**Background**

Motor works that make small permanent-magnet DC motors wind their armatures on slow single-flyer machines and finish the leads by hand. They need a double flyer armature winding machine: an operator hands in a bare armature and takes out one with every lead seated in its commutator riser and the tails cut off.

We build special machines in our own machine shop. We make 30 of these a year, with two fitters on final assembly and no budget for press or moulding tools.

**Goals**

- Both flyers reach at least 1200 rpm.
- At least 50 armatures an hour with one operator.
- Enamelled copper wire of 0.5 to 1.12 mm, with tension settable up to 45 N.
- A standing operator loads the armature between 1000 and 1300 mm above the floor.
- Works cost of no more than 22,000 euros.

**Constraints**

- First tooling is for a four-pole armature: core 90 mm across and 50 mm long, straight slots with 3.2 mm mouths, shaft 10 mm, commutator 32 mm, wire 0.8 mm, mass up to 2.5 kg. Other armatures follow by changing tooling.
- Floor space in use, with wire supply and loading position: 3000 x 1600 mm. Nothing rises above 2100 mm, even with guards open.
- At most 800 kg without wire, for the customers' fork trucks.
- Supply: one 220 V, 50 Hz single-phase outlet fused at 16 A; shop air at 0.5 to 0.7 MPa.
- Nobody can reach the flyers until they stand still. Any powered guard presses with no more than 75 N (ISO 14120).
- Indoor use, two shifts a day.

---

## What the wire asks of the machine

A four-pole coil spans about 90 degrees of the 90 mm core, a chord of 64 mm. One turn is 2 x (50 + 64) = 228 mm of wire, say 230 mm. At 45 N each flyer needs 45 x 0.23 / 2π = 1.65 N m, and both need 3.3 N m. At 1200 rpm that is 415 W before friction and acceleration.

The other loads:

- **Indexing:** a 2.5 kg core has ½ x 2.5 x 0.045² = 0.0025 kg m². Turning it 90 degrees in 0.3 s takes about 0.2 N m.
- **Seating a lead:** I allow 500 N.
- **Cutting two 1.12 mm tails:** 2 x 0.985 mm² x 180 MPa = 355 N.

The pneumatic forces must hold at 0.5 MPa, the bottom of the supply.

## Two flyers on one drive

The flyers face each other along x; the armature lies across them along y. Wire enters each flyer through its hollow spindle, so an ordinary motor cannot sit on the spindle's tail. The flyers' drive goes under the bed.

| Choice | Taken | Alternative, and why it loses |
|---|---|---|
| Flyer drive | One 1000 W servo, two cross shafts geared 36:36 | Two 400 W servos at 2:1 give 2.5 N m each, which is enough. They can lose phase in a power cut, and need a second drive and standstill monitor. |
| Opening the forms | A quill slides in a fixed head | Sliding the whole head would carry its pulley 60 mm out of line with the belt from below. |
| Bed | 20 mm steel plate on a welded tube cabinet | A 40 mm plate adds about 170 kg: 680 + 170 = 850 kg, over the limit. |
| Daily access | Locked sliding doors | A light curtain holds back neither a broken wire nor a loose piece. |
| Service hood | Opens 23.5 degrees above level | Standing upright it would reach 1650 + 490 = 2140 mm, over the limit. |

The servo's 3000 rpm becomes 1500 rpm through 14:28 pulleys. It gives about 6 N m at the flyers against the 3.3 needed. The gears reverse one shaft; one is steel and one cast nylon, so grease is enough. A 32:32 belt rises from each shaft to its head.

## Closing and laying with one lever

With the forms open, their cheek noses stand 79 mm from the middle and clear the core by 34 mm. A 40 mm bore cylinder moves the middle of a lever by 25 mm, and the lever's end moves the quill by 50 mm. At 0.6 MPa the cylinder's 754 N becomes 377 N at the quill.

The laying servo shifts the lever's pivot by up to 10 mm through right- and left-hand ball screws, so both heads lay equally. The form already rests on the core and yields against two springs; two plates beside it push the turns down the slots. The springs rise from about 22 to 45 N, far below the closing force.

The quill is 70 mm across and 166 mm long. At full closing and laying, about 89 mm of it is still in the bore of its bronze sleeve, behind the wiper. A splined sleeve on its own bearings drives the spindle, so the belt stays in place.

## A flyer at 300 g

At 1500 rpm and 120 mm radius the acceleration is 157² x 0.12 = 2960 m/s². The 14 g tip pulley alone pulls with 41 N. Hub and arm are therefore aluminium 7075. The steel brake carrier doubles as counterweight; with a trim weight it balances the arm in two planes. With the form open and the laying drive at zero, the tip pulley passes 105 - 12 - 89 = 4 mm outside the gripper jaws, so the control must bring the laying drive back before a gripper comes out.

## Leads, collet and cutter

Two inserters press both leads home together, one from above and one from below. With one, the second lead would need another index move and stroke. Their 40 mm cylinders give 628 N at 0.5 MPa.

The cutter is a hardened sleeve turning on a notched, hardened shield. At 0.5 MPa its 20 mm cylinder gives 157 N on a 69 mm lever, or 157 x 69 / 18.5 = 585 N at the edges.

Disc springs close the collet with 2300 N, so it holds without air. Opening it takes 3000 N; the 100 mm cylinder pulls with 3770 N at 0.5 MPa.

## Wire tension and loading

A 2 N m hysteresis brake on a 72 mm tyre gives 2 / 0.0366 = 55 N. The wire wraps the tyre by 435 degrees; at a friction of 0.3 the felts need to hold back only about 5 N.

The loader slides 340 mm, which brings the whole core in front of the guard. Two 3 mm pins in the cradle enter the lowest slot and set the angle. The cradle is acetal, to spare the core.

## Making 30 a year

| Pieces | Material | Process and what it asks |
|---|---|---|
| Cabinet frame, skins | S235 tube, DC01 sheet | Sawn or laser-cut, welded, powder-coated; vent holes in the closed rails |
| Bed | S235 | Laser-cut from 25 mm plate, stress relieved, milled to 20 mm |
| Head housings | Cast iron | Cast from foam patterns; 6 mm fillets, the bores for quill sleeve and drive cartridge cut in line |
| Quills, spindles, collet | 42CrMo4 | Turned, nitrided, seats ground; relief grooves at the spindles' ground shoulders |
| Forms, cheeks, laying plates | Tool steel O1 | Milled, hardened, polished, hard-chromed; 1 mm radii in corners for the quench |
| Inner shield and cutter sleeve | Tool steel O1 | Turned, notched, hardened; grinding sharpens the edges |
| Flyer hubs, arms | 7075-T6 | Turned and milled |
| Guard | 6063-T6 profile, polycarbonate | Sawn and routed; flat panes, no moulds |

The cost aim favours one winding servo, one type of 400 W servo for both laying and indexing, and a guard from stock profile. Servos, belts, bearings, ball screws, rails, cylinders, hysteresis brakes and controls are bought.

## Building it from the bed up

1. Weld and coat the cabinet; fit the controls.
2. Hang shafts, screws and servos under the bed and lower it onto six pads.
3. Fit the heads, then flyers and forms.
4. Build the indexer aside. Align its two plates on a test bar, then ream and dowel them through the base. Square it to the flyer axis and dowel it to the bed.
5. Add guard, tray, screen and tensioners.
6. Lay hoses and wiring, close the lids, hang the cabinet doors and fit the loader.

Whether two fitters can do this 30 times a year is not shown; the assembly hours must be worked out.

## Check against the brief

| Target | Verdict |
|---|---|
| 1200 rpm | Met: 1500 rpm |
| 50 armatures an hour | To be tested: 3600 / 50 = 72 s each. I need the buyer's slots and turns to work out the cycle |
| Leads seated, tails cut | Forces suffice at 0.5 MPa; seating to be tested |
| Wire 0.5 to 1.12 mm | Path met: narrowest bore 4 mm. Blades are made for each wire size; winding to be tested |
| Tension 45 N | The brake gives 55 N; the wire's grip on the tyre and the brake's heating are to be tested. At 1200 rpm each brake takes up to 45 x 0.23 x 20 = 207 W; if its rated slip power is too low for the cycle, it needs a larger or cooled brake |
| Loading height | Met: 1160 mm, between 1000 and 1300 |
| First armature, later ones | Tooling fits the given sizes. Another armature needs new collet, shields, cutter sleeve, forms, cheeks, laying plates, blades and cradle |
| Floor space, height | Met: about 2600 x 1400 mm of 3000 x 1600, 1875 mm high of 2100 |
| 800 kg | Met on estimate: 680 kg; weigh the first machine |
| Electrical supply | To be tested: 2.1 kW / 220 V = 9.5 A, plus what the drives' power factor adds. Work out that current against the 16 A outlet and the cabinet's 10 A fuse |
| Air 0.5 to 0.7 MPa | Met for collet, inserters and cutter at 0.5 MPa. The forms then close with 314 N; whether that holds while the turns are laid is to be tested |
| No reach until standstill | Spring-locked guards wait for the motor's standstill monitor. A broken belt would let a flyer coast unseen, so unlocking needs a safety-rated delay, not in the model yet, set from the measured run-down: to be tested |
| Door force 75 N | Met at the regulated 0.6 MPa: 113 mm² x 0.6 = 68 N. At 0.7 MPa it would be 79 N, so the regulator setting must be secured |
| Two shifts | To be tested, after working out the lives of bearings, belts, nylon gear and springs |
| 22,000 euros | Not costed; price the parts list and shop hours before release |

These weak spots stay open:

- The collet grips with an estimated 5 N m. That is too near the index drive's rated 4.9 N m to rely on, and far below its 14.5 N m peak, so the grip must be measured and the drive's torque limited below it.
- Closed empty, the collet's fingers bend until they touch each other, at an estimated 550 MPa. The springs do this whenever the air is off and no armature is in, so the actuator needs a stop, or the fingers' fatigue strength must be worked out.
- Changing a spindle belt means unscrewing the form cylinder and drawing out the drive cartridge. The head itself keeps its alignment.
- The shield cylinder comes out only after the index motor.

design.py (build123d, millimetres) builds the pieces and their assembly, and ends with product, the parts list, where each made piece names the folder of its shop programs. Part 1 of 10:

FILE: design.py
"""Double flyer armature winder. Sizes, modelling helpers, pieces, then their fitting in the order of assembly."""
import functools
import itertools
import math

from build123d import *


# ---- Main sizes
WIDTH, DEPTH = 1300, 900
CABINET_LOW, BED_LOW, BED_TOP = 130, 855, 875
FLYER_Y, AXIS_Z = -150, 1160  # the flyer axis runs along x, the armature's along y at x = 0
HALF_W, HALF_D, BED_T = WIDTH / 2, DEPTH / 2, BED_TOP - BED_LOW
CORE_D, CORE_L, ARMATURE_SHAFT_D, COMMUTATOR_D = 90, 50, 10, 32  # the armature that the tooling takes
WIRE_D, SLOT_MOUTH, TOOTH_RIM = 0.8, 3.2, 4  # its wire, the mouth of its straight slots, and the rim of its end faces that stays bare
RISER_Y = -95  # commutator riser, where the leads are pressed in

# ---- Standard parts
# metric thread: pitch, clearance hole, cap head, counterbore, key, nut across flats, nut height
METRIC = {3: (0.5, 3.4, 5.5, 6.5, 2.5, 5.5, 2.4), 4: (0.7, 4.5, 7, 8, 3, 7, 3.2), 5: (0.8, 5.5, 8.5, 10, 4, 8, 4.7), 6: (1, 6.6, 10, 11, 5, 10, 5.2),
          8: (1.25, 9, 13, 14, 6, 13, 6.8), 10: (1.5, 11, 16, 18, 8, 16, 8.4), 12: (1.75, 13.5, 18, 20, 10, 18, 10.8), 16: (2, 17.5, 24, 26, 14, 24, 14.8)}
BUTTON_HEAD = {4: (7.6, 2.2, 2.5), 5: (9.5, 2.75, 3), 6: (10.5, 3.3, 4)}  # ISO 7380: across, high, key
SHOULDER_SCREW = {6: (5, 8, 10, 4.5), 8: (6, 9, 13, 5.5), 10: (8, 12, 16, 7)}  # ISO 7379: thread, its length, head across, head high
WASHERS = {6: (6.4, 12, 1.6), 10: (10.5, 20, 2)}  # ISO 7089
BEARINGS = {6004: (20, 42, 12), 6005: (25, 47, 12), 6007: (35, 62, 14), 6205: (25, 52, 15)}
KEYS = {14: (5, 5, 3, 2.3), 16: (5, 5, 3, 2.3), 19: (6, 6, 3.5, 2.8), 20: (6, 6, 3.5, 2.8), 25: (8, 7, 4, 3.3), 35: (10, 8, 5, 3.3)}  # DIN 6885: wide, high, in shaft, in hub
# servo by watts: flange, bolt circle, screw, spigot, flange thickness, shaft, shaft length, body length
SERVOS = {400: (60, 70, 5, 50, 7.5, 14, 30, 100), 1000: (100, 115, 8, 95, 10, 19, 55, 141)}
# ISO 21287 cylinder by bore: square, length less stroke, hole square, screw, rod, rod shoulder, rod thread, port
COMPACT = {20: (35.5, 37, 22, 5, 10, 6, 6, 5), 40: (54.5, 45, 38, 6, 12, 7, 8, 9.73), 100: (113.5, 67, 89, 10, 20, 9, 12, 9.73)}
# ISO 6432 cylinder by bore: cap, length less stroke, nose thread, nose length, rod, shoulder to rod thread, rod thread, its length, port
ROUND = {12: (19, 52, 16, 16, 6, 22, 6, 16, 5), 20: (27, 68, 22, 20, 8, 24, 8, 20, 9.73), 25: (30, 70, 22, 22, 10, 28, 10, 22, 9.73)}
# ISO 5296 belt: pitch, land inside the pitch line, back outside it, tooth height, half tooth at tip and root
BELTS = {"XL": (5.08, 0.254, 0.776, 1.27, 0.69, 1.285), "L": (9.525, 0.381, 1.3, 1.9, 1.63, 2.32)}
# profile rail by size: height, screw, counterbore depth, carriage top, width, length, holes along, across, thread
RAILS = {15: (15, 4, 5.3, 28, 34, 61, 26, 26, 4), 20: (17.5, 5, 8.5, 30, 44, 77.5, 36, 32, 5)}
RAIL_PITCH = 60
RUN_OUTS = {0.8: (1.3, 1.6), 1: (1.6, 2), 1.25: (2, 2.65), 1.5: (2.3, 3), 1.75: (2.6, 4)}  # DIN 76 groove by pitch: under the thread's diameter, wide
UNDERCUT = (0.6, 2)  # DIN 509 groove at a ground shoulder: under the seat's diameter, wide
SCREW_FLAT = 0.5  # depth of the flat under a set screw

# ---- Patterns and belt centres, from which further sizes are worked out
X, Y, Z, ORIGIN = Vector(1, 0, 0), Vector(0, 1, 0), Vector(0, 0, 1), Vector(0, 0, 0)
CUT, SIDES = Mode.SUBTRACT, (-1, 1)


def polar(radius, angle):
    return radius * math.cos(math.radians(angle)), radius * math.sin(math.radians(angle))


def ring(diameter, count=4, start=45):
    return [polar(diameter / 2, start + k * 360 / count) for k in range(count)]


def square(a, b=None):
    return [(i * a / 2, k * (b or a) / 2) for i in SIDES for k in SIDES]


def level(points, z):
    return [(x, y, z) for x, y in points]


def pitch_radius(form, teeth):
    return teeth * BELTS[form][0] / (2 * math.pi)


def belt_centres(form, width, teeth, first, second):
    r1, r2, centres = pitch_radius(form, first), pitch_radius(form, second), teeth * BELTS[form][0] / 2
    for _ in range(20):
        lean = math.asin((r1 - r2) / centres)
        centres = (teeth * BELTS[form][0] - r1 * (math.pi + 2 * lean) - r2 * (math.pi - 2 * lean)) / (2 * math.cos(lean))
    return centres


def belt_laps(wheels):
    """For wheels (x, y, pitch radius) in clockwise order: the angle at which the belt comes onto each, its wrap (both in radians), and its run to the next."""
    leaves, runs = [], []
    for (x, y, r), (u, v, s) in zip(wheels, wheels[1:] + wheels[:1]):
        apart = math.hypot(u - x, v - y)
        leaves.append(math.atan2(v - y, u - x) + math.acos((r - s) / apart))
        runs.append(math.sqrt(apart ** 2 - (r - s) ** 2))
    return [(comes, (comes - goes) % math.tau, run) for comes, goes, run in zip(leaves[-1:] + leaves, leaves, runs)]


def belt_wheels(form, width, teeth, first, second, idler=None):
    """The first pulley lies on the origin, the second along +x. An idler (centres, its place along them, its teeth) pushes the run at +y out until the belt is taut."""
    r1, r2 = pitch_radius(form, first), pitch_radius(form, second)
    if not idler:
        return [(0, 0, r1), (belt_centres(form, width, teeth, first, second), 0, r2)]
    centres, along, r3 = *idler[:2], pitch_radius(form, idler[2])
    slack, tight = r1 - r3, 2 * r1
    for _ in range(30):
        wheels = [(0, 0, r1), (along, out := (slack + tight) / 2, r3), (centres, 0, r2)]
        length = sum(r * wrap + run for (_, _, r), (_, wrap, run) in zip(wheels, belt_laps(wheels)))
        slack, tight = (out, tight) if length < teeth * BELTS[form][0] else (slack, out)
    return wheels


def belt_starts(wheels):
    """How far along the belt it comes onto each wheel, from the tooth at -x of the first."""
    laps = belt_laps(wheels)
    return list(itertools.accumulate((r * wrap + run for (_, _, r), (_, wrap, run) in zip(wheels[:-1], laps)), initial=wheels[0][2] * (math.pi - laps[0][0])))


def belt_phases(form, wheels):
    """The angle of a groove of each wheel."""
    return [math.degrees(comes - (-start % BELTS[form][0]) / r) for (_, _, r), (comes, _, _), start in zip(wheels, belt_laps(wheels), belt_starts(wheels))]


def pin_swing(radius):
    """Degrees through which a lever swings on a stop pin of 5 in a hole of 8, at that radius."""
    return round(4 * math.degrees(math.asin(0.75 / radius)), 2)


# ---- Cabinet: a welded tube frame under sheet skins
SKIN, CORNER_R, SKIN_RETURN = 2, 8, 50
LEG, TUBE_W, TUBE_H, FOOT_PLATE_T = 60, 60, 40, 12
LEG_X, LEG_Y = HALF_W - SKIN - LEG / 2, HALF_D - SKIN - LEG / 2
CABINET_H = BED_LOW - CABINET_LOW
FLOOR_Z, TOP_RAIL_Z = CABINET_LOW + TUBE_H, BED_LOW - TUBE_H
CROSS_RAIL_Y = 120
FOOT_D, FOOT_STUD = 110, 16
CASTORS, CASTOR_HOLES, CASTOR_H, CASTOR_PAD_T = square(940, 770), square(61.5, 51.5), 100, 10
BED_PAD, BED_PAD_T = 50, 15
BED_PADS = [(x, k * (LEG_Y - TUBE_W / 2 - BED_PAD / 2)) for x in (-520, -70, 520) for k in SIDES]
OPENING_X, OPENING_Z, OPENING_W, OPENING_H = 299, 497, 494, 546
DOOR_GAP, DOOR_FLANGE, DOOR_PIVOT, PIVOT_BUSH_D, DOOR_RAIL_T, DOOR_SWING = 2, 25, 14, 10, 3, 97
DOOR_W, DOOR_H = OPENING_W - 2 * DOOR_GAP, OPENING_H - 2 * DOOR_GAP
DOOR_RAIL_RISE, DOOR_PIN_L = 2, 10  # the door stands on its lower rail; the upper one lies above the opening's edge, which gives the door its end play
DOOR_PIVOT_X, LOCK_X, LOCK_W, LOCK_H = DOOR_W / 2 - DOOR_PIVOT, 105 - OPENING_X, 30, 98
SKIN_HOLE, SKIN_HOLE_D, SIDE_BAR_T = (442, 799), 18, 12  # cable entries for the button boxes, which hang side by side
PAN_W, PAN_D, PAN_H, PAN_Y, PAN_T = 246, 250, 32, -130, 1.5
POST_X, POST_Y, POST_BRACKETS_Z, POST_BRACKET_HOLES = 790, -133, (665, 790), (-15, 15)  # tensioner posts
FAN_Y, FAN_Z, FAN_CUTOUT = 290, 330, 124
SWITCH_Y, SWITCH_Z, SWITCH_HOLES = 290, 720, square(48)  # main switch
RESET_Y, RESET_Z = -360, 640  # reset button on the right side
AIR_UNIT_Y, AIR_UNIT_Z, AIR_UNIT_HOLES, AIR_ENTRY_Y, AIR_BORE = 90, 640, (-24, 24), -50, 6
SIDE_ENTRY_Y, CABLE_ENTRY_Y, SIDE_ENTRY_Z, GROMMET_HOLE = -265, -320, 735, 25  # hoses and cables to a tensioner
MAINS_Y, MAINS_Z = 330, 215
PANEL_W, PANEL_LOW, PANEL_H, PANEL_T, PANEL_BAR_T = 1040, 210, 560, 3, 8  # mounting plate behind the rear doors
PANEL_SCREWS = [(x, z) for x in (-490, 490) for z in (250, 490, 730)]

# ---- Flyer heads. Stations are distances from the machine's middle along the flyer axis, with the forms open
HEAD_FRONT, HEAD_REAR, HEAD_WALL = 345, 590, 18
COVER_HALF, COVER_TOP, COVER_SLANT, COVER_T = 135, 1230, 42, 1.5
HEAD_BASE_T, HEAD_BASE_HALF = 35, 170
HEAD_BOLTS = [(x, k * 153) for x in (385, 550) for k in SIDES]
HEAD_DOWELS = [(420, -153), (515, 153)]
FORM_STROKE, LAYING_STROKE = 50, 10
QUILL_D, QUILL_FRONT, QUILL_L, QUILL_PIN_X, QUILL_PIN_R = 70, 325, 166, 452, 26
QUILL_PLAY, BARREL_END = 0.08, 505  # pressing the sleeve in takes 0.03 of the play
SLEEVE_D, SLEEVE_FRONT, BARREL_D, SLEEVE_SCREW_X, SLEEVE_SCREW_R = 80, 337, 104, HEAD_FRONT + HEAD_WALL / 2, 38
SPINDLE_NOSE, SPINDLE_COLLAR, SPINDLE_TAIL, SPINDLE_D, WIRE_BORE = 283, 320, 616, 25, 8
SPINDLE_BEARINGS, DRIVE_BEARINGS = (329, 341, 478), (554, 568)
SPLINE_MODULE, SPLINE_TEETH, SPLINE_BORE = 1, 20, 19  # involute, 20 degrees
DRIVE_SLEEVE_FRONT, DRIVE_SLEEVE_D, HEAD_PULLEY_X, HEAD_PULLEY_FACE = 512, 35, 516, 30
HEAD_CAP_D, HEAD_CAP_HOLES, CARTRIDGE_D = 134, ring(120), 105  # the spindle pulley, and then its belt, pass the cartridge's bore
LEVER_X, LEVER_PIVOT_Z, LEVER_T, LEVER_PIN = 432, 805, 12, 8
LEVER_RISE = AXIS_Z - QUILL_PIN_R - LEVER_PIVOT_Z
LEVER_REACH = round(math.hypot(LEVER_RISE, QUILL_PIN_X - LEVER_X))
CLEVIS_X, CLEVIS_Z = (LEVER_X + QUILL_PIN_X) / 2, LEVER_PIVOT_Z + LEVER_RISE / 2
HEAD_RIB_Y, HEAD_RIB_T, HEAD_FILLET, CYLINDER_PAD, CYLINDER_PAD_T = 112, 14, 6, 58, 3
BUTTRESS, BUTTRESS_TOP = 18, 18  # ribs up both edges of the rear wall, outside the cover
GREASE_X, GREASE_BOSS, LIFTING_X, LIFTING_BOSS, WIPER = 388, 54, 460, 65, (78, 5)  # the bosses' height over the axis; the wiper's seat
LEVER_BUSH_D, SPACER_D = 12, 30
FORM_CYLINDER_X = HEAD_REAR - HEAD_WALL - CYLINDER_PAD_T - COMPACT[40][1] - FORM_STROKE / 2

# ---- Drives under the bed
# belt: form, width, teeth, teeth of the driven pulley, of the driving one
HEAD_CENTRES, IDLER_DROP, IDLER_TEETH, IDLER_SLOT = 494, 365, 14, (-22, 10)  # the idler's slot gives 2.6 of belt length and takes 2.8
HEAD_BELT, WINDING_BELT, LAYING_BELT = ("L", 25.4, 136, 32, 32, (HEAD_CENTRES, IDLER_DROP, IDLER_TEETH)), ("L", 19.1, 44, 28, 14), ("XL", 19.1, 51, 30, 20)
XL_FACE, XL_PULLEY_L = 24, 33
GEAR_MODULE, GEAR_TEETH, GEAR_X, GEAR_FACE, GEAR_L, GEAR_HUB_D, BACKLASH = 2, 36, -225, 25, 40, 44, 0.1
SHAFT_D, SHAFT_END, SHAFT_OFFSET = 20, 558, GEAR_MODULE * GEAR_TEETH / 2
HEAD_BELT_LEAN = math.degrees(math.asin(SHAFT_OFFSET / HEAD_CENTRES))
SHAFT_Z = round(AXIS_Z - HEAD_CENTRES * math.cos(math.radians(HEAD_BELT_LEAN)), 1)
IDLER = Vector(*belt_wheels(*HEAD_BELT)[1][:2]).rotate(Axis.Z, -HEAD_BELT_LEAN)  # under and beside the flyer axis
SPINDLE_PHASE, IDLER_PHASE, SHAFT_PHASE = (angle - HEAD_BELT_LEAN for angle in belt_phases("L", belt_wheels(*HEAD_BELT)))
HANGER_T, HANGER_HALF, HANGER_SCREWS, FLANGE_BEARING_HOLES = 20, 82, (-55, 55), (-45, 45)
HANGER_LOW = SHAFT_Z - 62 - BED_LOW
SHAFT_HANGERS = {1: ((500, -1), (-170, 1)), -1: ((500, -1), (255, 1))}  # for each cross shaft: station, and the side that its bearing is on
MIDDLE_HANGER_X, MIDDLE_HANGER_SCREWS = 378, (-70, -42)
SHAFT_JOINT_X, SHAFT_JOINT_GAP, SHAFT_JOINT_KEYS, MUFF_D, MUFF_L = 255, 8, (-20, 20), 42, 70  # the winding belt passes the gap when the muff is slid aside
WINDING_PLATE_X, WINDING_PLATE_T, WINDING_PLATE_SCREWS = 150, 15, (-48, 30)
WINDING_MOTOR_Y, WINDING_PULLEY_X = FLYER_Y - SHAFT_OFFSET - belt_centres(*WINDING_BELT), 161
LAYING_PLATE_X, LAYING_PLATE_T, LAYING_PLATE_SCREWS = 244, 12, (-25, 25)
LAYING_MOTOR_Y, LAYING_PULLEY_X = FLYER_Y + belt_centres(*LAYING_BELT), 251
LAYING_Z, LINE_SHAFT_D, LINE_SHAFT_END, COUPLING_X, COUPLING_L, COUPLING_SCREWS = 765, 16, 305, 293, 32, (6, 26)
COUPLING_HUB, COUPLING_SLIDE = 12, 6  # a hub slides back to free the disc; the belt then passes between the shafts
LINE_HANGER_X, LINE_HANGER_HALF, LINE_HANGER_SCREWS, LINE_BAR_D, LINE_END_PLAY = 224, 30, (-15, 15), 25, 0.2
LINE_BEARING_X = LINE_HANGER_X - HANGER_T / 2
SCREW_HANGER_X, SCREW_HANGER_SCREWS, BALL_SCREW_X, BALL_SCREW_L, BALL_SCREW_LEAD = 355, (-25, 25), 364, 110, 5
SUPPORT_HOLES, BALL_NUT_HOLES = ring(44), [polar(19, a) for a in (0, 45, 135, 180, 225, 315)]  # FK12; ball nut 16
PIVOT_BLOCK_L, PIVOT_BLOCK_DROP, LAYING_RAIL_Y, LAYING_RAIL_L = 40, 43, 46, 90
LAYING_RAIL_X = LEVER_X + LAYING_STROKE / 2
LAYING_STOPS, STOP_HEAD, STOP_BOLT_L, OVERTRAVEL = [(-16, 33), (16, -33)], 10, 40, 2  # two buffers at each end, opposite each other about the screw
LAYING_RANGE = (-OVERTRAVEL, LAYING_STROKE + OVERTRAVEL)
WINDING_GUARD_X, LAYING_GUARD_X, PULLEY_GUARD_X, BELT_GUARD_SCREWS, GUARD_END_SCREWS = 202, 291, 564, (-25, 25), (14, 38)
WINDING_GUARD, LAYING_GUARD, PULLEY_GUARD = (-154, 54), (-36, 101), (-56, 100)  # the sides, from the driven shaft
GEAR_GUARD_HALF, GEAR_GUARD_SCREW_Z, SHAFT_GAP = 60, SHAFT_Z + 20, 5  # the gap round a shaft allows for the belt's take-up and stops a finger
FORM_HOSE_TIES_Z = (745, 630)
BED_BUSH_D, FORM_HOSE_HOLE, LOADER_SOCKET = 36, (472, -72), (-178, -351)
BED_BUSHES = {"left gripper": (-250, 5), "right gripper": (250, 5), "inserter": (-165, 20), "shield": (165, 20), "collet": (0, 330),
              "lower inserter": (-165, -35), "cutter": (165, -35),
              "index motor": (200, 350), "left door": (-566, -346), "right door": (566, -346), "sensors": (-200, 350), "lamp": (-555, 55)}

# ---- Flyers and winding forms, by station and radius
HUB_D, HUB_FRONT, HUB_FLAT, STUB_END, STUB_D = 80, 205, 34, 172, 20
# Open, the tip pulley passes outside the grippers; shut, it keeps the wire on the form's side of the slot over the whole laying stroke
FLYER_R, TIP_X, EXIT_X, FLYER_PULLEY_D, PULLEY_W, EXIT_AXLE_L = 120, 105, 258, 24, 12, 30
KEEPER_PIN_R = FLYER_R + FLYER_PULLEY_D / 2 + 1.7  # a pin of 3 closes the groove, so that the wire stays in it while a gripper holds its end
ARM_T, ARM_FOOT, ARM_SCREWS, CARRIER_SCREWS, HUB_SET_SCREWS = 14, 26, (247, 271), (224, 277), (293, 310)
BRAKE_R, BRAKE_GUIDE, BRAKE_LUG, BRAKE_COLLAR, BRAKE_SPRING = 56, (176, 213), (288, 306), 227, (231, 270)
BRAKE_TRAVEL, BRAKE_LIFT = 10, 1  # of the plunger and of the tip, as the form closes
# The carrier's head and the trim weight balance the arm in two planes; both are drilled to G6.3 on the balancing machine
BRAKE_OFFSET, CARRIER_W, CARRIER_HEAD, CARRIER_HEAD_R = 6.8, 25, (159, 184), 84.5
TRIM, TRIM_W, TRIM_H, TRIM_OFFSET, TRIM_SCREWS, TRIM_GRIP = (283, 317), 36, 25, 4, (292, 308), 18
HARD_ROOT = 1  # radius of the inside corners on through-hardened pieces
CHEEK_ROUND, LAYING_TIP_ROUND = 10, 0.5
FORM_W, FORM_FLARE, LAYING_PLAY = CORE_L + 1.2, (2, 4), 0.3  # cheeks and laying plates pass the core with play, and their noses are flared
FORM_PLATE_X, FORM_PLATE_D, FORM_PLATE_T, FORM_HUB_D, FORM_HUB_END = 145, 130, 10, 60, 200
FORM_BACK, FORM_LIP, FORM_HALF, FORM_SHOULDER, CHEEK_T, CHEEK_NOSE = 129, 82, 75, 17, 15, 79
FORM_GUIDES, FORM_GUIDE_L, CHEEK_SCREWS, CHEEK_SINK, CHEEK_SLOT = (-40, 40), 30, (-46, 46), 6, 4.5
SPRING_CUP_D, SPRING_CUP_DEPTH = 14, 7  # the form's springs reach into the form plate
FORM_PINS, FORM_PIN, SLIDE_BUSH = [(16.5, 30), (-16.5, -30)], (8, 50), (12, 25)  # the form rides on two pins, in bushes that reach past its centre of gravity
FORM_SPARE = 1  # the form meets the core so far before the closing stroke ends, and its springs hold it there
LAYING_BLADE_T, LAYING_BLADE_HALF, LAYING_FOOT_T, LAYING_FOOT_HOLES = 3, 22, 5, square(72, 24)

# ---- Indexer: stations are the machine's y
INDEXER_HALF, INDEXER_BASE, INDEXER_BASE_T = 120, (22, 237), 20
INDEXER_BOLTS, INDEXER_DOWELS = [(k * 102, y) for k in SIDES for y in (92, 172)], [(-102, 132), (102, 132)]
FRONT_PLATE_Y, FRONT_PLATE_T, FRONT_PLATE_TOP, FRONT_PLATE_SCREWS = 40, 25, 1335, (-90, 0, 90)
REAR_PLATE_Y, REAR_PLATE_T, REAR_PLATE_TOP, REAR_PLATE_HALF, REAR_PLATE_SCREWS = 210, 20, 1235, 107.5, (-70, 70)
FRONT_PLATE_BACK, REAR_PLATE_BACK, PLATE_FOOT = FRONT_PLATE_Y + FRONT_PLATE_T, REAR_PLATE_Y + REAR_PLATE_T, BED_TOP + INDEXER_BASE_T - AXIS_Z
INDEX_BELT, INDEX_PULLEY_Y, INDEX_PLATE_T, INDEX_PLATE_SCREWS = ("XL", 19.1, 91, 72, 18), 246, 6, square(100, 50)
INDEX_MOTOR_DROP, INDEX_GUARD_Y, INDEX_GUARD = belt_centres(*INDEX_BELT), 283, (-65, 65)
RETAINER_FRONT, RETAINER_D, RETAINER_BORE, COLLET_THREAD = -72, 28, 21, 22
COLLET_CONE, COLLET_CONE_D = (-48, -37), (18, 14)
ACTUATOR_REAR, INDEX_NOSE, INDEX_COLLAR, INDEX_TAIL = -14, 10, 30, 279
COLLET_BORE, COLLET_MOUTH = ARMATURE_SHAFT_D + 0.08, (ARMATURE_SHAFT_D + 0.2, 14)  # sprung open; the mouth and its depth
RELEASE_BORE, RELEASE_STROKE, RELEASE_TRAVEL = 100, 5, 0.8  # the cylinder takes the rod along only at the end of its stroke
INDEX_PILOT, INDEX_BORE, COLLET_SLIT, JAW_NECK = (24, 6), 10.5, 0.4, 4
PLATE_DOWELS = (-40, 40)
RELEASE_PLUG_Y, RELEASE_PLATE_Y, RELEASE_PLATE_T, STANDOFF_X = 289, 325, 12, 80
STANDOFF_D, STANDOFF_STUD, ROD_STUD = 18, REAR_PLATE_T + 14, 11  # each standoff screws through the rear plate into a tie bar, which leads its thrust to the front plate
RELEASE_NUT_Y = RELEASE_PLUG_Y + RELEASE_STROKE - RELEASE_TRAVEL
SHIELD_FLANGE_D, SHIELD_FLANGE_T, SHIELD_FLANGE_HOLES, SHIELD_SEAT = 110, 10, ring(88), 7.5
INNER_SHIELD_D, INNER_SHIELD_FRONT, OUTER_SHIELD_D, SHIELD_COLLAR_D, SHIELD_STROKE = 37, -91, 45, 62, 25
YOKE_Y, YOKE_T, YOKE_DROP, YOKE_HOLES = 12, 6, 75, ring(54, 2, 90)
# The cutter is a sleeve between the shields. It turns, and shears both leads on the edges of the inner shield's notches
CUTTER_D, CUTTER_HUB_D, CUTTER_LEVER_T, CUTTER_GUIDE_R = 41, 48, 9.8, 44
CUTTER_NOTCH, CUTTER_SET = (6, 13, 9), 28  # milled off centre, from and to, so that the edge is bevelled to 71 degrees; its depth; how far the sleeve is turned when open
CUTTER_PIN, CUTTER_PIN_R, CUTTER_STROKE = (10, 80), 70, 25
CUTTER_LEAN, CUTTER_LEVER_Y = math.degrees(math.asin(CUTTER_STROKE / 2 / CUTTER_PIN_R)), FRONT_PLATE_Y - SHIELD_FLANGE_T - CUTTER_LEVER_T - 0.1
CUTTER_CYLINDER_X, CUTTER_CYLINDER_RISE, CUTTER_BRACKET_T, CUTTER_BRACKET_SCREWS, CUTTER_CLIP_Z = 44, 21, 12, (-23, 23), 1110
GRIPPERS, GRIPPER_MOUTH, GRIPPER_STROKE, GRIPPER_ROD_D = [(-80, 40), (80, 40)], -6, 80, 12
GRIPPER_GUIDE, NOSE_NUT_SINK = 20, 10
HOOKING_ANGLE = 40  # an open flyer rises so far, past its gripper, and lays the lead round the rod
INSERTER_Y, INSERTER_STROKE, INSERTER_GUIDE_Y, BRIDGE_T, BRIDGE_HALF, BRIDGE_SCREWS = -78, 50, -30, 40, 70, (-12, 12)
BRIDGE_DOWELS, TONGUE_T = (-28, 28), WIRE_D - 0.1
DOWEL_SLOT = (8, 6, 13)  # each bridge takes one dowel in a reamed hole and the other in a slot: long, wide, deep
LOWER_STROKE, LOWER_BRIDGE_T = 25, 25  # a second inserter seats the other flyer's lead from below
LOWER_BRIDGE_Z = 2 * AXIS_Z - FRONT_PLATE_TOP + INSERTER_STROKE - LOWER_STROKE - LOWER_BRIDGE_T / 2
HOLDER_TOP, HOLDER_H, BLADE_T, BLADE_SCREWS, BLADE_SCREW_DROP = 1331, 49, 5.6, (-11, 11), 22

# ---- Guard of 30 x 30 profile, slot B8
PROFILE, SLOT_FLOOR, SLOT_LIP, PANE_T, CLIP_HALF, CLIP_HOLE = 30, 9, 2.2, 5, 9, 13
GUARD_TOP, KNEE_Z, APEX_Y, MID_POST_Y = 1645, 1375, -60, 25
GUARD_X, GUARD_Y, INNER_X, INNER_Y = HALF_W - PROFILE / 2, HALF_D - PROFILE / 2, HALF_W - PROFILE, HALF_D - PROFILE
SILL_Z, SILL_TOP, ROOF_Z, ROOF_LOW = BED_TOP + PROFILE / 2, BED_TOP + PROFILE, GUARD_TOP - PROFILE / 2, GUARD_TOP - PROFILE
SLOPE = math.degrees(math.atan2(GUARD_TOP - KNEE_Z, APEX_Y + HALF_D))
KNEE_MITRE, APEX_MITRE = (90 - SLOPE) / 2, SLOPE / 2
KNEE, APEX = (-GUARD_Y, KNEE_Z - PROFILE / 2 * math.tan(math.radians(KNEE_MITRE))), (APEX_Y + PROFILE / 2 * math.tan(math.radians(APEX_MITRE)), ROOF_Z)
MITRE_HOLES, STRAP_HOLES, PLATE_T, WINDOW_PLATE_Z = (40, 65), (22, 44), 3, 1288
WINDOW_X, WINDOW_TOP, WINDOW_CLIPS = 200, 1345, (320, 540)
WINDOW_POST_X, WINDOW_LOW = WINDOW_X + PROFILE / 2, WINDOW_TOP - PROFILE
REAR_POSTS, REAR_DOOR_GAP, REAR_HINGES_Z, CATCH_Z, REAR_DOOR_SWING = (155, 185), 3, (1030, 1490), 1545, 160
REAR_DOOR_X, REAR_DOOR_Z = REAR_POSTS[1] + PROFILE / 2 + REAR_DOOR_GAP, SILL_TOP + REAR_DOOR_GAP
REAR_DOOR_W, REAR_DOOR_H = INNER_X - REAR_DOOR_GAP - REAR_DOOR_X, ROOF_LOW - REAR_DOOR_GAP - REAR_DOOR_Z
SIDE_SILL_BOLTS, FRONT_SILL_BOLTS, REAR_SILL_BOLTS = (-250, 250), (380, 490), (-420, 0, 420)
SILL_BOLTS = [*[(k * GUARD_X, y) for k in SIDES for y in SIDE_SILL_BOLTS], *[(k * x, -GUARD_Y) for k in SIDES for x in FRONT_SILL_BOLTS], *[(x, GUARD_Y) for x in REAR_SILL_BOLTS]]
HINGE_RISE, HINGE_LEAF_T, HOOD_REACH, DOOR_REACH, HOOD_HINGES = 5, 4, 28, (PROFILE + REAR_DOOR_GAP) / 2, (-450, 0, 450)
BEAM_Y, HOOD_PIN_Z = APEX_Y + HOOD_REACH, GUARD_TOP + HINGE_RISE
HOOD_HALF, HOOD_END, HOOD_OPEN, HOOD_CLIPS = INNER_X - 3, 490, 23.5, (-560, -290, 0, 290, 560)  # HOOD_OPEN: degrees over level
STRUT_X, STRUT_STROKE, STRUT_FOOT, FOOT_DROP, STRUT_HEAD, HEAD_DROP = 603, 100, 105, 50, 320, 72  # gas springs; along and under the hood from its hinge
HOOD_SWITCH, HOOD_STOPS = 380, (-290, 290)
HOOD_HANDLE_X = 345  # a handle for each hand
# Each guard has a locking switch, whose spring shoots a bolt sideways into a keeper
GUARD_SWITCH, SWITCH_SIDES, SWITCH_H, GUARD_SWITCH_SCREWS = (-65, 25), (-8, 14), 30, (-50, 16)
KEEPER_L, KEEPER_H, KEEPER_SCREWS, BOLT_D, BOLT_RISE, BOLT_THROW = 50, 25, (-16, 16), 8, 16.5, 12
SLIDE_SWITCH_X, SLIDE_KEEPER_Z, REAR_SWITCH_DROP = 330, SILL_Z + 2 * SWITCH_SIDES[1] + 3, 160
LAMP_L, LAMP_HOLES = 540, (-260, 260)
SLIDE_TRAVEL, SLIDE_SHAFT_Y, SLIDE_SHAFTS_Z, SLIDE_BLOCKS, SLIDE_BLOCK_HOLES = 200, -400, (950, 1275), (460, 580), (-14, 14)
SLIDE_PANE_Y, SLIDE_PANE = SLIDE_SHAFT_Y + 13, (WINDOW_X + 2, 594, BED_TOP + 5, 1297)
SLIDE_CREST, SLIDE_NOTCH = (290, 1400), [(16, 924), (52, 906)]  # from the leading edge: the clear pane reaches up to the shut hood, and round the loader's rail and beam
SLIDE_FRAME_T, SLIDE_BAR, SLIDE_STILE, SLIDE_STILE_TOP, SLIDE_STILE_SCREWS = 10, 40, 25, 1335, (1000, 1120, 1225, 1320)  # the frame behind each leaf; its stile stands behind the window post
DOOR_BORE = 12  # 68 N: a powered guard that does not reverse may press with 75 (ISO 14120)
DOOR_CYLINDER_X, DOOR_CYLINDER_Z, DOOR_LUG_T, DOOR_LUG_HOLES = 285, 1309, 14, (-9, 9)
DOOR_LUG_X = DOOR_CYLINDER_X - ROUND[DOOR_BORE][5] - 3 - DOOR_LUG_T / 2

# ---- Loader, drawn pulled out; stations are the machine's y
LOADER_HALF, LOADER_TRAVEL, LOADER_BEAM, LOADER_BEAM_T = 35, 340, (-890, -265), 25
LOADER_Z = BED_TOP + LOADER_BEAM_T
LOADER_BOLTS, LOADER_STOP_SCREWS = [(k * 24, y) for k in SIDES for y in (-430, -300)], (-24, 24)
SADDLE, SADDLE_T, CARRIAGES_Y, TABLE_SCREWS = (-820, -620), 30, (-775, -665), [(k * 26, y) for k in SIDES for y in (-728, -712)]
SADDLE_Z, LOADER_RAIL_L = LOADER_Z + RAILS[20][3], SADDLE[1] - SADDLE[0] + LOADER_TRAVEL - 4
LOADER_RAIL_Y = (sum(SADDLE) + LOADER_TRAVEL) / 2
TABLE, TABLE_T, TABLE_TOP = (-808, -450), 20, 980
END_BLOCK_FRONT, END_BLOCK_H, LOADER_SENSOR, LOADER_MAGNET, SENSOR_CLIP, CLIP_RISE = -885, 78, (-12, 945), (16, 945), (0, 914), 22
END_BLOCK_Y, REAR_STOP_Y = (END_BLOCK_FRONT + SADDLE[0]) / 2, (SADDLE[1] + LOADER_TRAVEL + LOADER_BEAM[1]) / 2
HANDLE_Y, HANDLE_D, HANDLE_L, HANDLE_LEAN, HANDLE_SINK, BALL_D = -760, 20, 110, 28, 7, 50
UPRIGHT_T, UPRIGHT_H, UPRIGHT_SCREWS = 12, 120, (-20, 20)
CRADLE_W, CRADLE_Z, CRADLE_H, CRADLE_SCREWS_Z, HORN_T, HORN_SCREWS = 56, 1058, 66, (1068, 1086), 4, (-14, 14)
CRADLE_AXIS, SLOT_PINS, SLOT_PIN_D, SLOT_PIN_RISE = AXIS_Z - CRADLE_Z - 0.05, (-16, 16), round(SLOT_MOUTH - 0.2), 2
HOOK_T, HOOK_PIVOT, HOOK_STOP_R = 4, (-18, 52), 18
HOOK_SWING = pin_swing(HOOK_STOP_R)

# ---- Tray and button boxes
TRAY_X, TRAY_Z, TRAY_L, TRAY_BRACKET_T, TRAY_PLATE_T, MAT_T = 255, 845, 213, 5, 5, 3
TRAY_FRONT_Y = PROFILE / 2 - HALF_D - TRAY_L
SHELF_T, SHELF_Z, SHELF_SCREWS, STATION_Y, STATION_DEPTH, STATION_SPLIT, STATION_H = 3, 835, (300, 450), -512, 85, 27, 55
SHELF_HOLE_Y, SHELF_HOLE_D, SHELF_BUSH_BORE = 28, 14, 11  # cable entry behind a box's middle
STATIONS = {"Stop": (306, 68, (0,)), "Start": (410, 136, (-31, 31))}  # middle, width, buttons

# ---- Touch screen on its swivel arm
SCREEN_POST_X, SCREEN_POST_D, SCREEN_BRACKET_Z, SCREEN_BRACKET_SCREWS, SCREEN_POST_Z = 692, 40, 1223, (1238, 1310), 1340
SOCKET_Z, SOCKET_D, SOCKET_H, SOCKET_FLANGE_T, SOCKET_HOLES, SOCKET_PIN_Z, SOCKET_LEVER_Z = 1684, 52, 60, 8, ring(63), 36, 16
SCREEN_ARM_L, SCREEN_ARM_YAW, SCREEN_YAW, SCREEN_SWING = 285, -15, -18, 60
SCREEN_BOX_W, SCREEN_BOX_H, SCREEN_BOX_D, SCREEN_BOX_TOP, SCREEN_BACK_SCREWS = 295, 225, 70, 1674, (-70, 70)
SCREEN_CUTOUT, SCREEN_BEZEL, SCREEN_GLASS = (197, 141), (226, 163), (154, 86)

# ---- Tensioners: places are (distance outward from the post, height over the floor)
POST_D, POST_SPAN, PULLEY_SEAT, POST_BRACKET_T, WIRE_PULLEY_D = 25, (570, AXIS_Z - PULLEY_W / 2), 11, 25, 40
EXIT_PULLEY, PULLEY_ARM_H = 36, 20  # it lies in the tensioner's plane and sends the wire level to a pulley on the post's top, which turns it onto the flyer axis
TENSIONER_YAW, TENSIONER_ARM_D, TENSIONER_ARM_Z, TENSIONER_ARM = {-1: 172, 1: 40}, 20, 930, (18, 230)  # each arm is set toward its spool
TENSIONER_T, PLATE_ROOT, PLATE_ROOT_SCREWS = 8, 232, [(241, 916), (241, 944)]
BRAKE_WHEEL, BRAKE_WHEEL_D, BRAKE_WHEEL_SEAT, BRAKE_WHEEL_T, BRAKE_HOLES = (317, 1075), 80, 11, 14, ring(40, 3, 90)
BRAKE_CASE, TYRE = (112, 52), (68, 72, 6)
DANCER_PIVOT, DANCER_PULLEY, DANCER_T, DANCER_STOP_R, DANCER_TAIL = (266, 1135), (180, 1128), 10, 16, (238, 1000)
DANCER_SLOT, DANCER_SLOT_END, BREAK_SENSOR, BREAK_SENSOR_BACK = 5.5, 12, (DANCER_TAIL[0], DANCER_TAIL[1] - 4), 22
DANCER_SWING = pin_swing(DANCER_STOP_R)
SPRING_ANCHOR, DANCER_SPRING_L, SPRING_ROD_L, SPRING_ROD_THREAD, SPRING_ROD_HEAD = 186, 48, 135, 55, (9, 3)
GUIDE_PULLEYS, FELTS, PULLEY_SPACER, FELT_T = [(330, 1008), (370, 1008)], [(385, 922), (343, 929)], 8, 6
TAKE_UP, TAKE_UP_AHEAD, TAKE_UP_STROKE, TAKE_UP_PULLEY_Z, TAKE_UP_CLAMP_H = 90, 31, 250, 1015, 30
TAKE_UP_LIFT, TAKE_UP_GUIDE, TAKE_UP_GUIDE_L, TAKE_UP_FOOT = 125, -28, 190, 20  # a collar on the guide rod stops the pulley under the wire's line; the rest of the barrel is its air spring
TAKE_UP_Z = TENSIONER_ARM_Z - TAKE_UP_CLAMP_H / 2
CONTROLLER_Z, CONTROLLER_SCREWS, CONTROLLER_STAY_T = 1190, (48, 70), 5
PAIL_D, PAIL_H, PAILS = 320, 505, {-1: (-1105, -33), 1: (1168, 44)}
SPOOLS = {-1: ((-1075, -52), 230, 140, 290, "#2f7fa8 plastic"), 1: ((1168, 44), 205, 175, 330, "black plastic")}  # place, flange, winding, height

# ---- Coil springs: wire, outside, active coils, free length, fitted length
COILS = {"Brake spring": (1.6, 12, 10, 49, BRAKE_SPRING[1] - BRAKE_SPRING[0]), "Form spring": (1.1, 13, 8, 37, FORM_GUIDE_L - FORM_PLATE_T + SPRING_CUP_DEPTH),
         "Lift spring": (1, 13, 4, 22, BRAKE_COLLAR - BRAKE_GUIDE[1]), "Dancer spring": (1, 9, 15, 54, DANCER_SPRING_L)}

# ---- Controls on the mounting plate, by x and height
DUCTS_Z, DUCT_L, DUCT_W, DUCT_H, DUCT_PITCH, DUCT_SCREWS, DUCT_SLOT = (240, 480, 745), 920, 40, 80, 40, (-400, 0, 400), 10
NEAR_LANE, FAR_LANE, TRUNK_X, TIE_MOUNT_H = 145, 170, 605, 4.5  # bundles: y in the ducts, x under the frame's side rails
LACING_STRIP, LACING_STRIP_H, LACING_STRIP_T, LACING_PITCH, TRUNK_D, TRUNK_TIES = (-250, 110), 16, 3, 40, 18, (90, -30, -230)
DIN_RAILS, DIN_RAIL_L, DIN_RAIL_H, DIN_RAIL_SCREWS = [(170, 360), (-170, 615)], 560, 7.5, (-270, 270)
# device: rail, x, wide, high, deep, terminals a side, grams, finish, what it is
DEVICES = {
    "Mains terminals": (0, 405, 37, 50, 40, 6, 70, "#9a9d9f plastic", "terminal block group 6 x 4 mm2 (L, N, 4 PE), spring clip for rail TH35"),
    "Breaker": (0, 345, 36, 85, 68, 2, 230, "white plastic", "circuit breaker 2 pole C16, 230 V, spring clip for rail TH35"),
    "Fuse holder": (0, 295, 36, 80, 60, 2, 120, "white plastic", "fuse holder with fuses 10 x 38, 10 A and 2 A, spring clip for rail TH35"),
    "Contactor": (0, 230, 45, 85, 95, 5, 480, "#55585a plastic", "contactor 18 A, coil 24 V DC, mirror contact, spring clip for rail TH35"),
    "Standstill monitor": (0, 189, 30, 100, 113, 6, 190, "#e8c410 plastic", "safety standstill monitor 24 V, senses the motor's three phases, two contacts 2 A, spring clip for rail TH35"),
    "Power supply": (0, 150, 40, 125, 113, 4, 600, "aluminium", "power supply 230 V to 24 V 5 A, spring clip for rail TH35"),
    "Supply terminals": (0, 20, 104, 50, 40, 20, 160, "#9a9d9f plastic", "terminal block group 20 x 2.5 mm2 with bridges, spring clip for rail TH35"),
    "Fuse terminals": (0, -50, 25, 60, 55, 3, 50, "#55585a plastic", "fuse terminal group for 24 V with fuses 5 x 20, 2 A, 2.5 A and 2 A, spring clip for rail TH35"),
    "Door relay": (0, -80, 30, 100, 113, 6, 190, "#e8c410 plastic", "safety relay 24 V, two channels, automatic reset, three solid-state outputs 2 A, spring clip for rail TH35"),
    "Safety relay": (1, 90, 30, 100, 113, 6, 190, "#e8c410 plastic", "safety relay 24 V, two channels, monitored manual reset, two solid-state outputs 2 A, spring clip for rail TH35"),
    "PLC": (1, -20, 170, 100, 75, 36, 520, "#55585a plastic", "PLC 24 V, 28 inputs, 24 outputs in groups with their own supply, 3 pulse axes, two RS-485 ports, spring clip for rail TH35"),
    "Signal terminals": (1, -272, 315, 50, 40, 90, 490, "#9a9d9f plastic", "terminal block group 90 x 1.5 mm2 with bridges, spring clip for rail TH35"),
}
SERVO_DRIVES, SERVO_DRIVE_SIZES = [(200, 400), (280, 400), (385, 1000)], {400: (40, 170, 900), 1000: (70, 180, 1500)}  # x, watts; wide, deep, grams
SERVO_DRIVE_Z, SERVO_DRIVE_H, SERVO_DRIVE_SCREWS = 612, 168, (-91, 91)
EARTH_STUD, FRAME_EARTH, EARTH_WASHER_T, EARTH_LUG = (455, 295), (475, 165), 0.6, (16, 1.7, 4.8)  # the lug: reach, palm, barrel
VALVES = ("left take-up", "left door", "left form", "left gripper", "lower inserter", "inserter", "shield", "collet", "cutter", "right gripper", "right form", "right door", "right take-up")
VALVE_PITCH, VALVE_BANK, VALVE_BANK_HALF, VALVE_BANK_SCREWS = 19, (0, 420), 142, (-135, 135)
AIR_BRIDGES, VALVE_BRIDGES = [(x, VALVE_BANK[1] - 14) for x in (-360, -240)], [(x, VALVE_BANK[1]) for x in (240, 360)]  # ties of the bank's hose and cable
PORTS = {5: ("M5", 0.8, 4, 9), 9.73: ("G1/8", 0.907, 6, 13)}  # by thread diameter: name, pitch, the elbow's thread length and body
ELBOW_RISE, ELBOW_REACH, TAKE_UP_FORK_Z, DRIVE_SOCKETS = 16, 22, 700, {"power": -60, "mains": -20, "encoder": 20, "control": 52, "torque off": 77}
BAND_SWITCH_H = 12.5
HOSE_CLIP_Z, HOSE_CLIP_RISE, HOSE_CLIP_REACH, PANEL_CLIPS = 1280, 9, 24, [(-240, 680), (240, 680)]


# ---- Modelling helpers, used inside BuildPart
def on(point, z=Z, x=None):
    """A place: the piece's origin at point, its z and x along the given ways."""
    return Plane(point, x if x is not None else Y if abs(z.X) > 0.1 and abs(z.Y) < 1e-6 else X, z).location


def outline(points):
    """A face through corners (u, v), or (u, v, radius) where a corner is rounded."""
    ends, edges = [], []
    for k, corner in enumerate(points):
        before, here, after = (Vector(*points[i % len(points)][:2]) for i in (k - 1, k, k + 1))
        if len(corner) < 3 or not corner[2]:
            ends.append((here, here))
            continue
        a, b = (before - here).normalized(), (after - here).normalized()
        half = math.acos(a.dot(b)) / 2
        ends.append((here + a * (corner[2] / math.tan(half)), here + b * (corner[2] / math.tan(half))))
        edges.append(Edge.make_three_point_arc(ends[-1][0], here + (a + b).normalized() * (corner[2] / math.sin(half) - corner[2]), ends[-1][1]))
    edges += [Edge.make_line(p[1], q[0]) for p, q in zip(ends, ends[1:] + ends[:1]) if (p[1] - q[0]).length > 1e-6]
    return Face(Wire.combine(edges, 1e-5)[0])


def oblong(u0, u1, v0, v1, radius=0):
    return [(u0, v0, radius), (u1, v0, radius), (u1, v1, radius), (u0, v1, radius)]


def centred(wide, high, radius):
    return oblong(-wide / 2, wide / 2, -high / 2, high / 2, radius)


def mirrored(half):
    """The whole outline from its half at positive u."""
    return half + [(-p[0], *p[1:]) for p in half[::-1] if p[0]]


def folded(line, thickness, radius):
    """The section of a sheet whose middle follows line, bent at the inside radius."""
    ways = [(Vector(*b) - Vector(*a)).normalized() for a, b in zip(line, line[1:])]
    faces = {1: [], -1: []}
    for point, a, b in zip(line, ways[:1] + ways, ways + ways[-1:]):
        mitre, turn = Z.cross(a + b) / (1 + a.dot(b)), a.cross(b).Z
        for side in SIDES:
            at = Vector(*point) + mitre * (side * thickness / 2)
            faces[side].append((at.X, at.Y, 0 if abs(turn) < 1e-6 else radius + thickness * (turn * side < 0)))
    return faces[1] + faces[-1][::-1]


def prism(points, axis, low, high, mode=Mode.ADD):
    """Extrudes an outline along "X" (points are y, z), "Y" (x, z) or "Z" (x, y)."""
    plane, way = {"X": (Plane.YZ.offset(low), X), "Y": (Plane.XZ.offset(-low), Y), "Z": (Plane.XY.offset(low), Z)}[axis]
    extrude(plane * outline(points), amount=high - low, dir=way, mode=mode)


def block(x0, x1, y0, y1, z0, z1, mode=Mode.ADD):
    with Locations(((x0 + x1) / 2, (y0 + y1) / 2, (z0 + z1) / 2)):
        Box(abs(x1 - x0), abs(y1 - y0), abs(z1 - z0), mode=mode)


def boss(points, way, diameter, length, mode=Mode.ADD):
    with Locations(*[on(p, way) for p in points]):
        Cylinder(diameter / 2, length, align=(Align.CENTER, Align.CENTER, Align.MIN), mode=mode)


def drill(points, way, diameter, depth):
    boss(points, way, diameter, depth, CUT)


def clear(points, way, size, depth, sink=0):
    """Clearance holes for screws of that size, counterbored by sink."""
    drill(points, way, METRIC[size][1], depth)
    if sink:
        drill(points, way, METRIC[size][3], sink)


HOLE_TABLE = []  # tapped and H7 holes of the pieces built so far: (mouth, way, diameter, depth, pitch or None)


def ream(points, way, diameter, depth):
    """Holes to H7: reamed, or bored if large."""
    drill(points, way, diameter, depth)
    HOLE_TABLE.extend((Vector(p), way, diameter, depth, None) for p in points)


def tap_through(points, way, size, depth, pitch=None):
    drill(points, way, size, depth)
    HOLE_TABLE.extend((Vector(p), way, size, depth, pitch or METRIC[size][0]) for p in points)


def tap(points, way, size, depth, pitch=None):
    """Blind tapped holes, drilled three pitches deeper than the thread."""
    pitch = pitch or METRIC[size][0]
    tap_through(points, way, size, depth, pitch)
    drill(points, way, round(size - pitch, 1), depth + 3 * pitch)


def round_pocket(points, way, diameter, depth):
    """Counterbores whose floor is rounded to their wall, for the quench."""
    for point in points:
        section = on(point, way) * (Plane.XZ * outline([(0, 0), (diameter / 2, 0), (diameter / 2, depth, HARD_ROOT), (0, depth)]))
        revolve(section, Axis(point, way), mode=CUT)


def lead_in(point, way, diameter, size=1):
    """A chamfer of 45 degrees in the mouth of a bore."""
    with Locations(on(point, way)):
        Cone(diameter / 2 + size, diameter / 2 - 1, size + 1, align=(Align.CENTER, Align.CENTER, Align.MIN), mode=CUT)


def spun(points, mode=Mode.ADD):
    """Revolves an outline of (radius, z) about z."""
    revolve(Plane.XZ * outline(points), Axis.Z, mode=mode)


def turned(start, *steps, edge=0.5, mode=Mode.ADD):
    """A stepped round along z from start; each step is (diameter, z at its end). Both ends are chamfered."""
    points, z = [], start
    for diameter, end in steps:
        points, z = points + [(diameter / 2, z), (diameter / 2, end)], end
    if edge:
        points = [(points[0][0] - edge, start), (points[0][0], start + edge), *points[1:-1], (points[-1][0], z - edge), (points[-1][0] - edge, z)]
    spun([(0, start), *points, (0, z)], mode)

def stepped_shaft(start, *steps):
    """A stepped shaft along z with every outer corner chamfered; each step is (diameter, z at its end), and its chamfer if not 0.5."""
    points, z = [], start
    for before, (diameter, end, *edge), after in zip([(0,), *steps], steps, [*steps[1:], (0,)]):
        near, far = (min(edge[0] if edge else 0.5, max(diameter - other[0], 0) / 2) for other in (before, after))
        points, z = points + [(diameter / 2 - near, z), (diameter / 2, z + near), (diameter / 2, end - far), (diameter / 2 - far, end)], end
    spun([(0, start), *points, (0, z)])


def relief(diameter, shoulder, side, pitch=None):
    """The groove on that side of a shoulder in which the grinding wheel runs out, or the tool for a thread of that pitch."""
    under, wide = RUN_OUTS[pitch] if pitch else UNDERCUT
    spun(oblong((diameter - under) / 2, diameter, shoulder, shoulder + side * wide), CUT)


def spanner_flats(across, low, high):
    for side in SIDES:
        block(side * across / 2, side * across, -across, across, low, high, CUT)


def bored(start, *steps):
    turned(start, *steps, edge=0, mode=CUT)


def hexagon(flats, low, high, mode=Mode.ADD):
    prism(ring(flats / math.cos(math.pi / 6), 6, 0), "Z", low, high, mode)


def key_outline(diameter, middle, length):
    half = (KEYS[diameter][0] - 0.03) / 2
    return oblong(-half, half, middle - length / 2, middle + length / 2, half)


def key_floor(diameter):
    return diameter / 2 - KEYS[diameter][2]


def key_seat(diameter, middle, length):
    """DIN 6885 seat, P9, at +y of a shaft along z."""
    prism(key_outline(diameter, middle, length), "Y", key_floor(diameter), diameter / 2 + 1, CUT)


def keyed_bore(diameter, low, high):
    """DIN 6885 hub, keyway at +y."""
    wide, _, _, deep = KEYS[diameter]
    bored(low, (diameter, high))
    block(-wide / 2, wide / 2, 0, diameter / 2 + deep, low, high, CUT)


def box_tube(wide, high, wall, radius, length):
    prism(oblong(-wide / 2, wide / 2, -high / 2, high / 2, radius), "Z", 0, length)
    prism(oblong(wall - wide / 2, wide / 2 - wall, wall - high / 2, high / 2 - wall, radius - wall), "Z", 0, length, CUT)


def thread(size, start, end, male=False, pitch=None):
    """An entry of "threads"; start and end are points, or heights on the z axis."""
    ends = [[0, 0, p] if isinstance(p, (int, float)) else list(p) for p in (start, end)]
    return {"male": male, "d": size, "pitch": pitch or METRIC[size][0], "from": ends[0], "to": ends[1]}


def tapped(points, way, size, depth, pitch=None):
    return [thread(size, p, Vector(p) + way * depth, pitch=pitch) for p in points]


# ---- The parts list: made() and bought() enter a piece's function under its name
PIECES, MAKERS = {}, {}
S235, DC01, C45, ALLOY, TOOL_STEEL, STAINLESS = "mild steel S235", "steel DC01", "steel C45", "alloy steel 42CrMo4", "tool steel O1", "stainless steel 304"
ALUMINIUM, EXTRUDED, SHEET_ALUMINIUM, ACETAL = "aluminium 6061-T6", "aluminium 6063-T6", "aluminium 5052-H32", "acetal (POM)"
BLUE, GREY, DARK_GREY, ORANGE, WHITE, BLACK = "#0549a8 paint", "#a4a7a3 paint", "#747877 paint", "#ee5230 paint", "#e2e5e4 paint", "black paint"
BLACKENED, BRIGHT, SILVER = "blackened steel", "steel", "aluminium"


def enter(name, entry):
    def listed(maker):
        PIECES[name], MAKERS[name] = entry, functools.cache(maker)
        return MAKERS[name]
    return listed


def made(name, material, finish, **words):
    return enter(name, {"folder": name.lower().replace(" ", "_").replace("-", "_"), "material": material, "finish": finish, **words})


def bought(name, sold_as, material, finish, grams, **words):
    return enter(name, {"bought": sold_as, "material": material, "finish": finish, "grams": grams, **words})


def standard(name, sold_as, maker, *sizes, **words):
    """Enters one size of a family of standard parts when it is first used, and gives its name."""
    if name not in PIECES:
        enter(name, {"bought": sold_as, **words})(functools.partial(maker, *sizes))
    return name


# ---- Standard parts
def make_cap_screw(size, length):
    with BuildPart() as p:
        turned(-length, (size, 0), (METRIC[size][2], size), edge=size / 10)
        hexagon(METRIC[size][4], size / 2, size, CUT)
    return p.part


def make_button_screw(size, length):
    head, high, key = BUTTON_HEAD[size]
    with BuildPart() as p:
        spun([(0, -length), (size / 2, -length), (size / 2, 0), (head / 2, 0), (head / 2, 0.2 * high), (0.3 * head, high), (0, high)])
        hexagon(key, high / 3, high, CUT)
    return p.part


def make_set_screw(size, length):
    with BuildPart() as p:
        turned(-length, (size, 0), edge=size / 8)
        hexagon(size / 2, -size / 3, 0, CUT)
    return p.part


def make_shoulder_screw(size, length):
    screw, screw_length, head, high = SHOULDER_SCREW[size]
    with BuildPart() as p:
        turned(-length - screw_length, (screw, -length), (size - 0.04, 0), (head, high))
        hexagon(size / 2, high / 2, high, CUT)
    return p.part


def make_nut(size, high):
    with BuildPart() as p:
        hexagon(METRIC[size][5], 0, high)
        bored(0, (size, high))
    return p.part


def coil_spring(name):
    wire, outside, *_, fitted = COILS[name]
    return make_plain_ring(outside - 2 * wire, outside, fitted)


def make_plain_ring(bore, outside, width):
    with BuildPart() as p:
        spun(oblong(bore / 2, outside / 2, 0, width))
    return p.part


def make_dowel(size, length):
    with BuildPart() as p:
        turned(0, (size, length), edge=size / 12)
    return p.part


def make_key(shaft, length):
    wide, high, _, _ = KEYS[shaft]
    with BuildPart() as p:
        prism(oblong(-wide / 2, wide / 2, -length / 2, length / 2, wide / 2), "Y", 0, high)
    return p.part


def make_lock_nut(size, outside):
    with BuildPart() as p:
        turned(0, (size + 7, 1), (outside, 12), edge=0)
        bored(0, (size, 12))
        with PolarLocations(outside / 2, 4):
            Box(4, 5, 24, mode=CUT)
    return p.part


def cap_screw(size, length):
    return standard(f"Cap screw M{size}x{length}", f"ISO4762 M{size}x{length}", make_cap_screw, size, length)


def button_screw(size, length):
    return standard(f"Button screw M{size}x{length}", f"ISO7380 M{size}x{length}", make_button_screw, size, length, finish="stainless steel")


def set_screw(size, length):
    return standard(f"Set screw M{size}x{length}", f"ISO4026 M{size}x{length}", make_set_screw, size, length)


def shoulder_screw(size, length):
    screw, screw_length = SHOULDER_SCREW[size][:2]
    return standard(f"Shoulder screw {size}x{length}", f"shoulder screw ISO 7379 {size} x {length}, M{screw}", make_shoulder_screw, size, length,
                    material=ALLOY, finish=BLACKENED, threads=[thread(screw, -length, -length - screw_length, True)])


def nut(size):
    return standard(f"Nut M{size}", f"ISO4032 M{size}", make_nut, size, METRIC[size][6])


def thin_nut(size):
    return standard(f"Thin nut M{size}", f"ISO4035 M{size}", make_nut, size, size / 2)


def washer(size):
    return standard(f"Washer M{size}", f"ISO7089 M{size}", make_plain_ring, *WASHERS[size])


def dowel(size, length):
    return standard(f"Dowel {size}x{length}", f"ISO2338 {size}x{length}", make_dowel, size, length)


def hard_pin(size, length):
    return standard(f"Hardened pin {size}x{length}", f"hardened and ground dowel pin {size} x {length}, 0.03 oversize", make_dowel, size + 0.03, length, material="bearing steel", finish="ground steel")


def hard_dowel(size, length):
    return standard(f"Dowel {size}x{length}", f"hardened and ground parallel pin ISO 8734, {size} m6 x {length}", make_dowel, size + 0.01, length, material="bearing steel", finish="ground steel")


def lock_nut(size):
    return standard(f"Lock nut M{size}", f"precision lock nut M{size} x 1.5, radial screws", make_lock_nut, size, {25: 38, 35: 52}[size],
                    material=ALLOY, finish=BLACKENED, threads=[thread(size, 0, 12, pitch=1.5)])
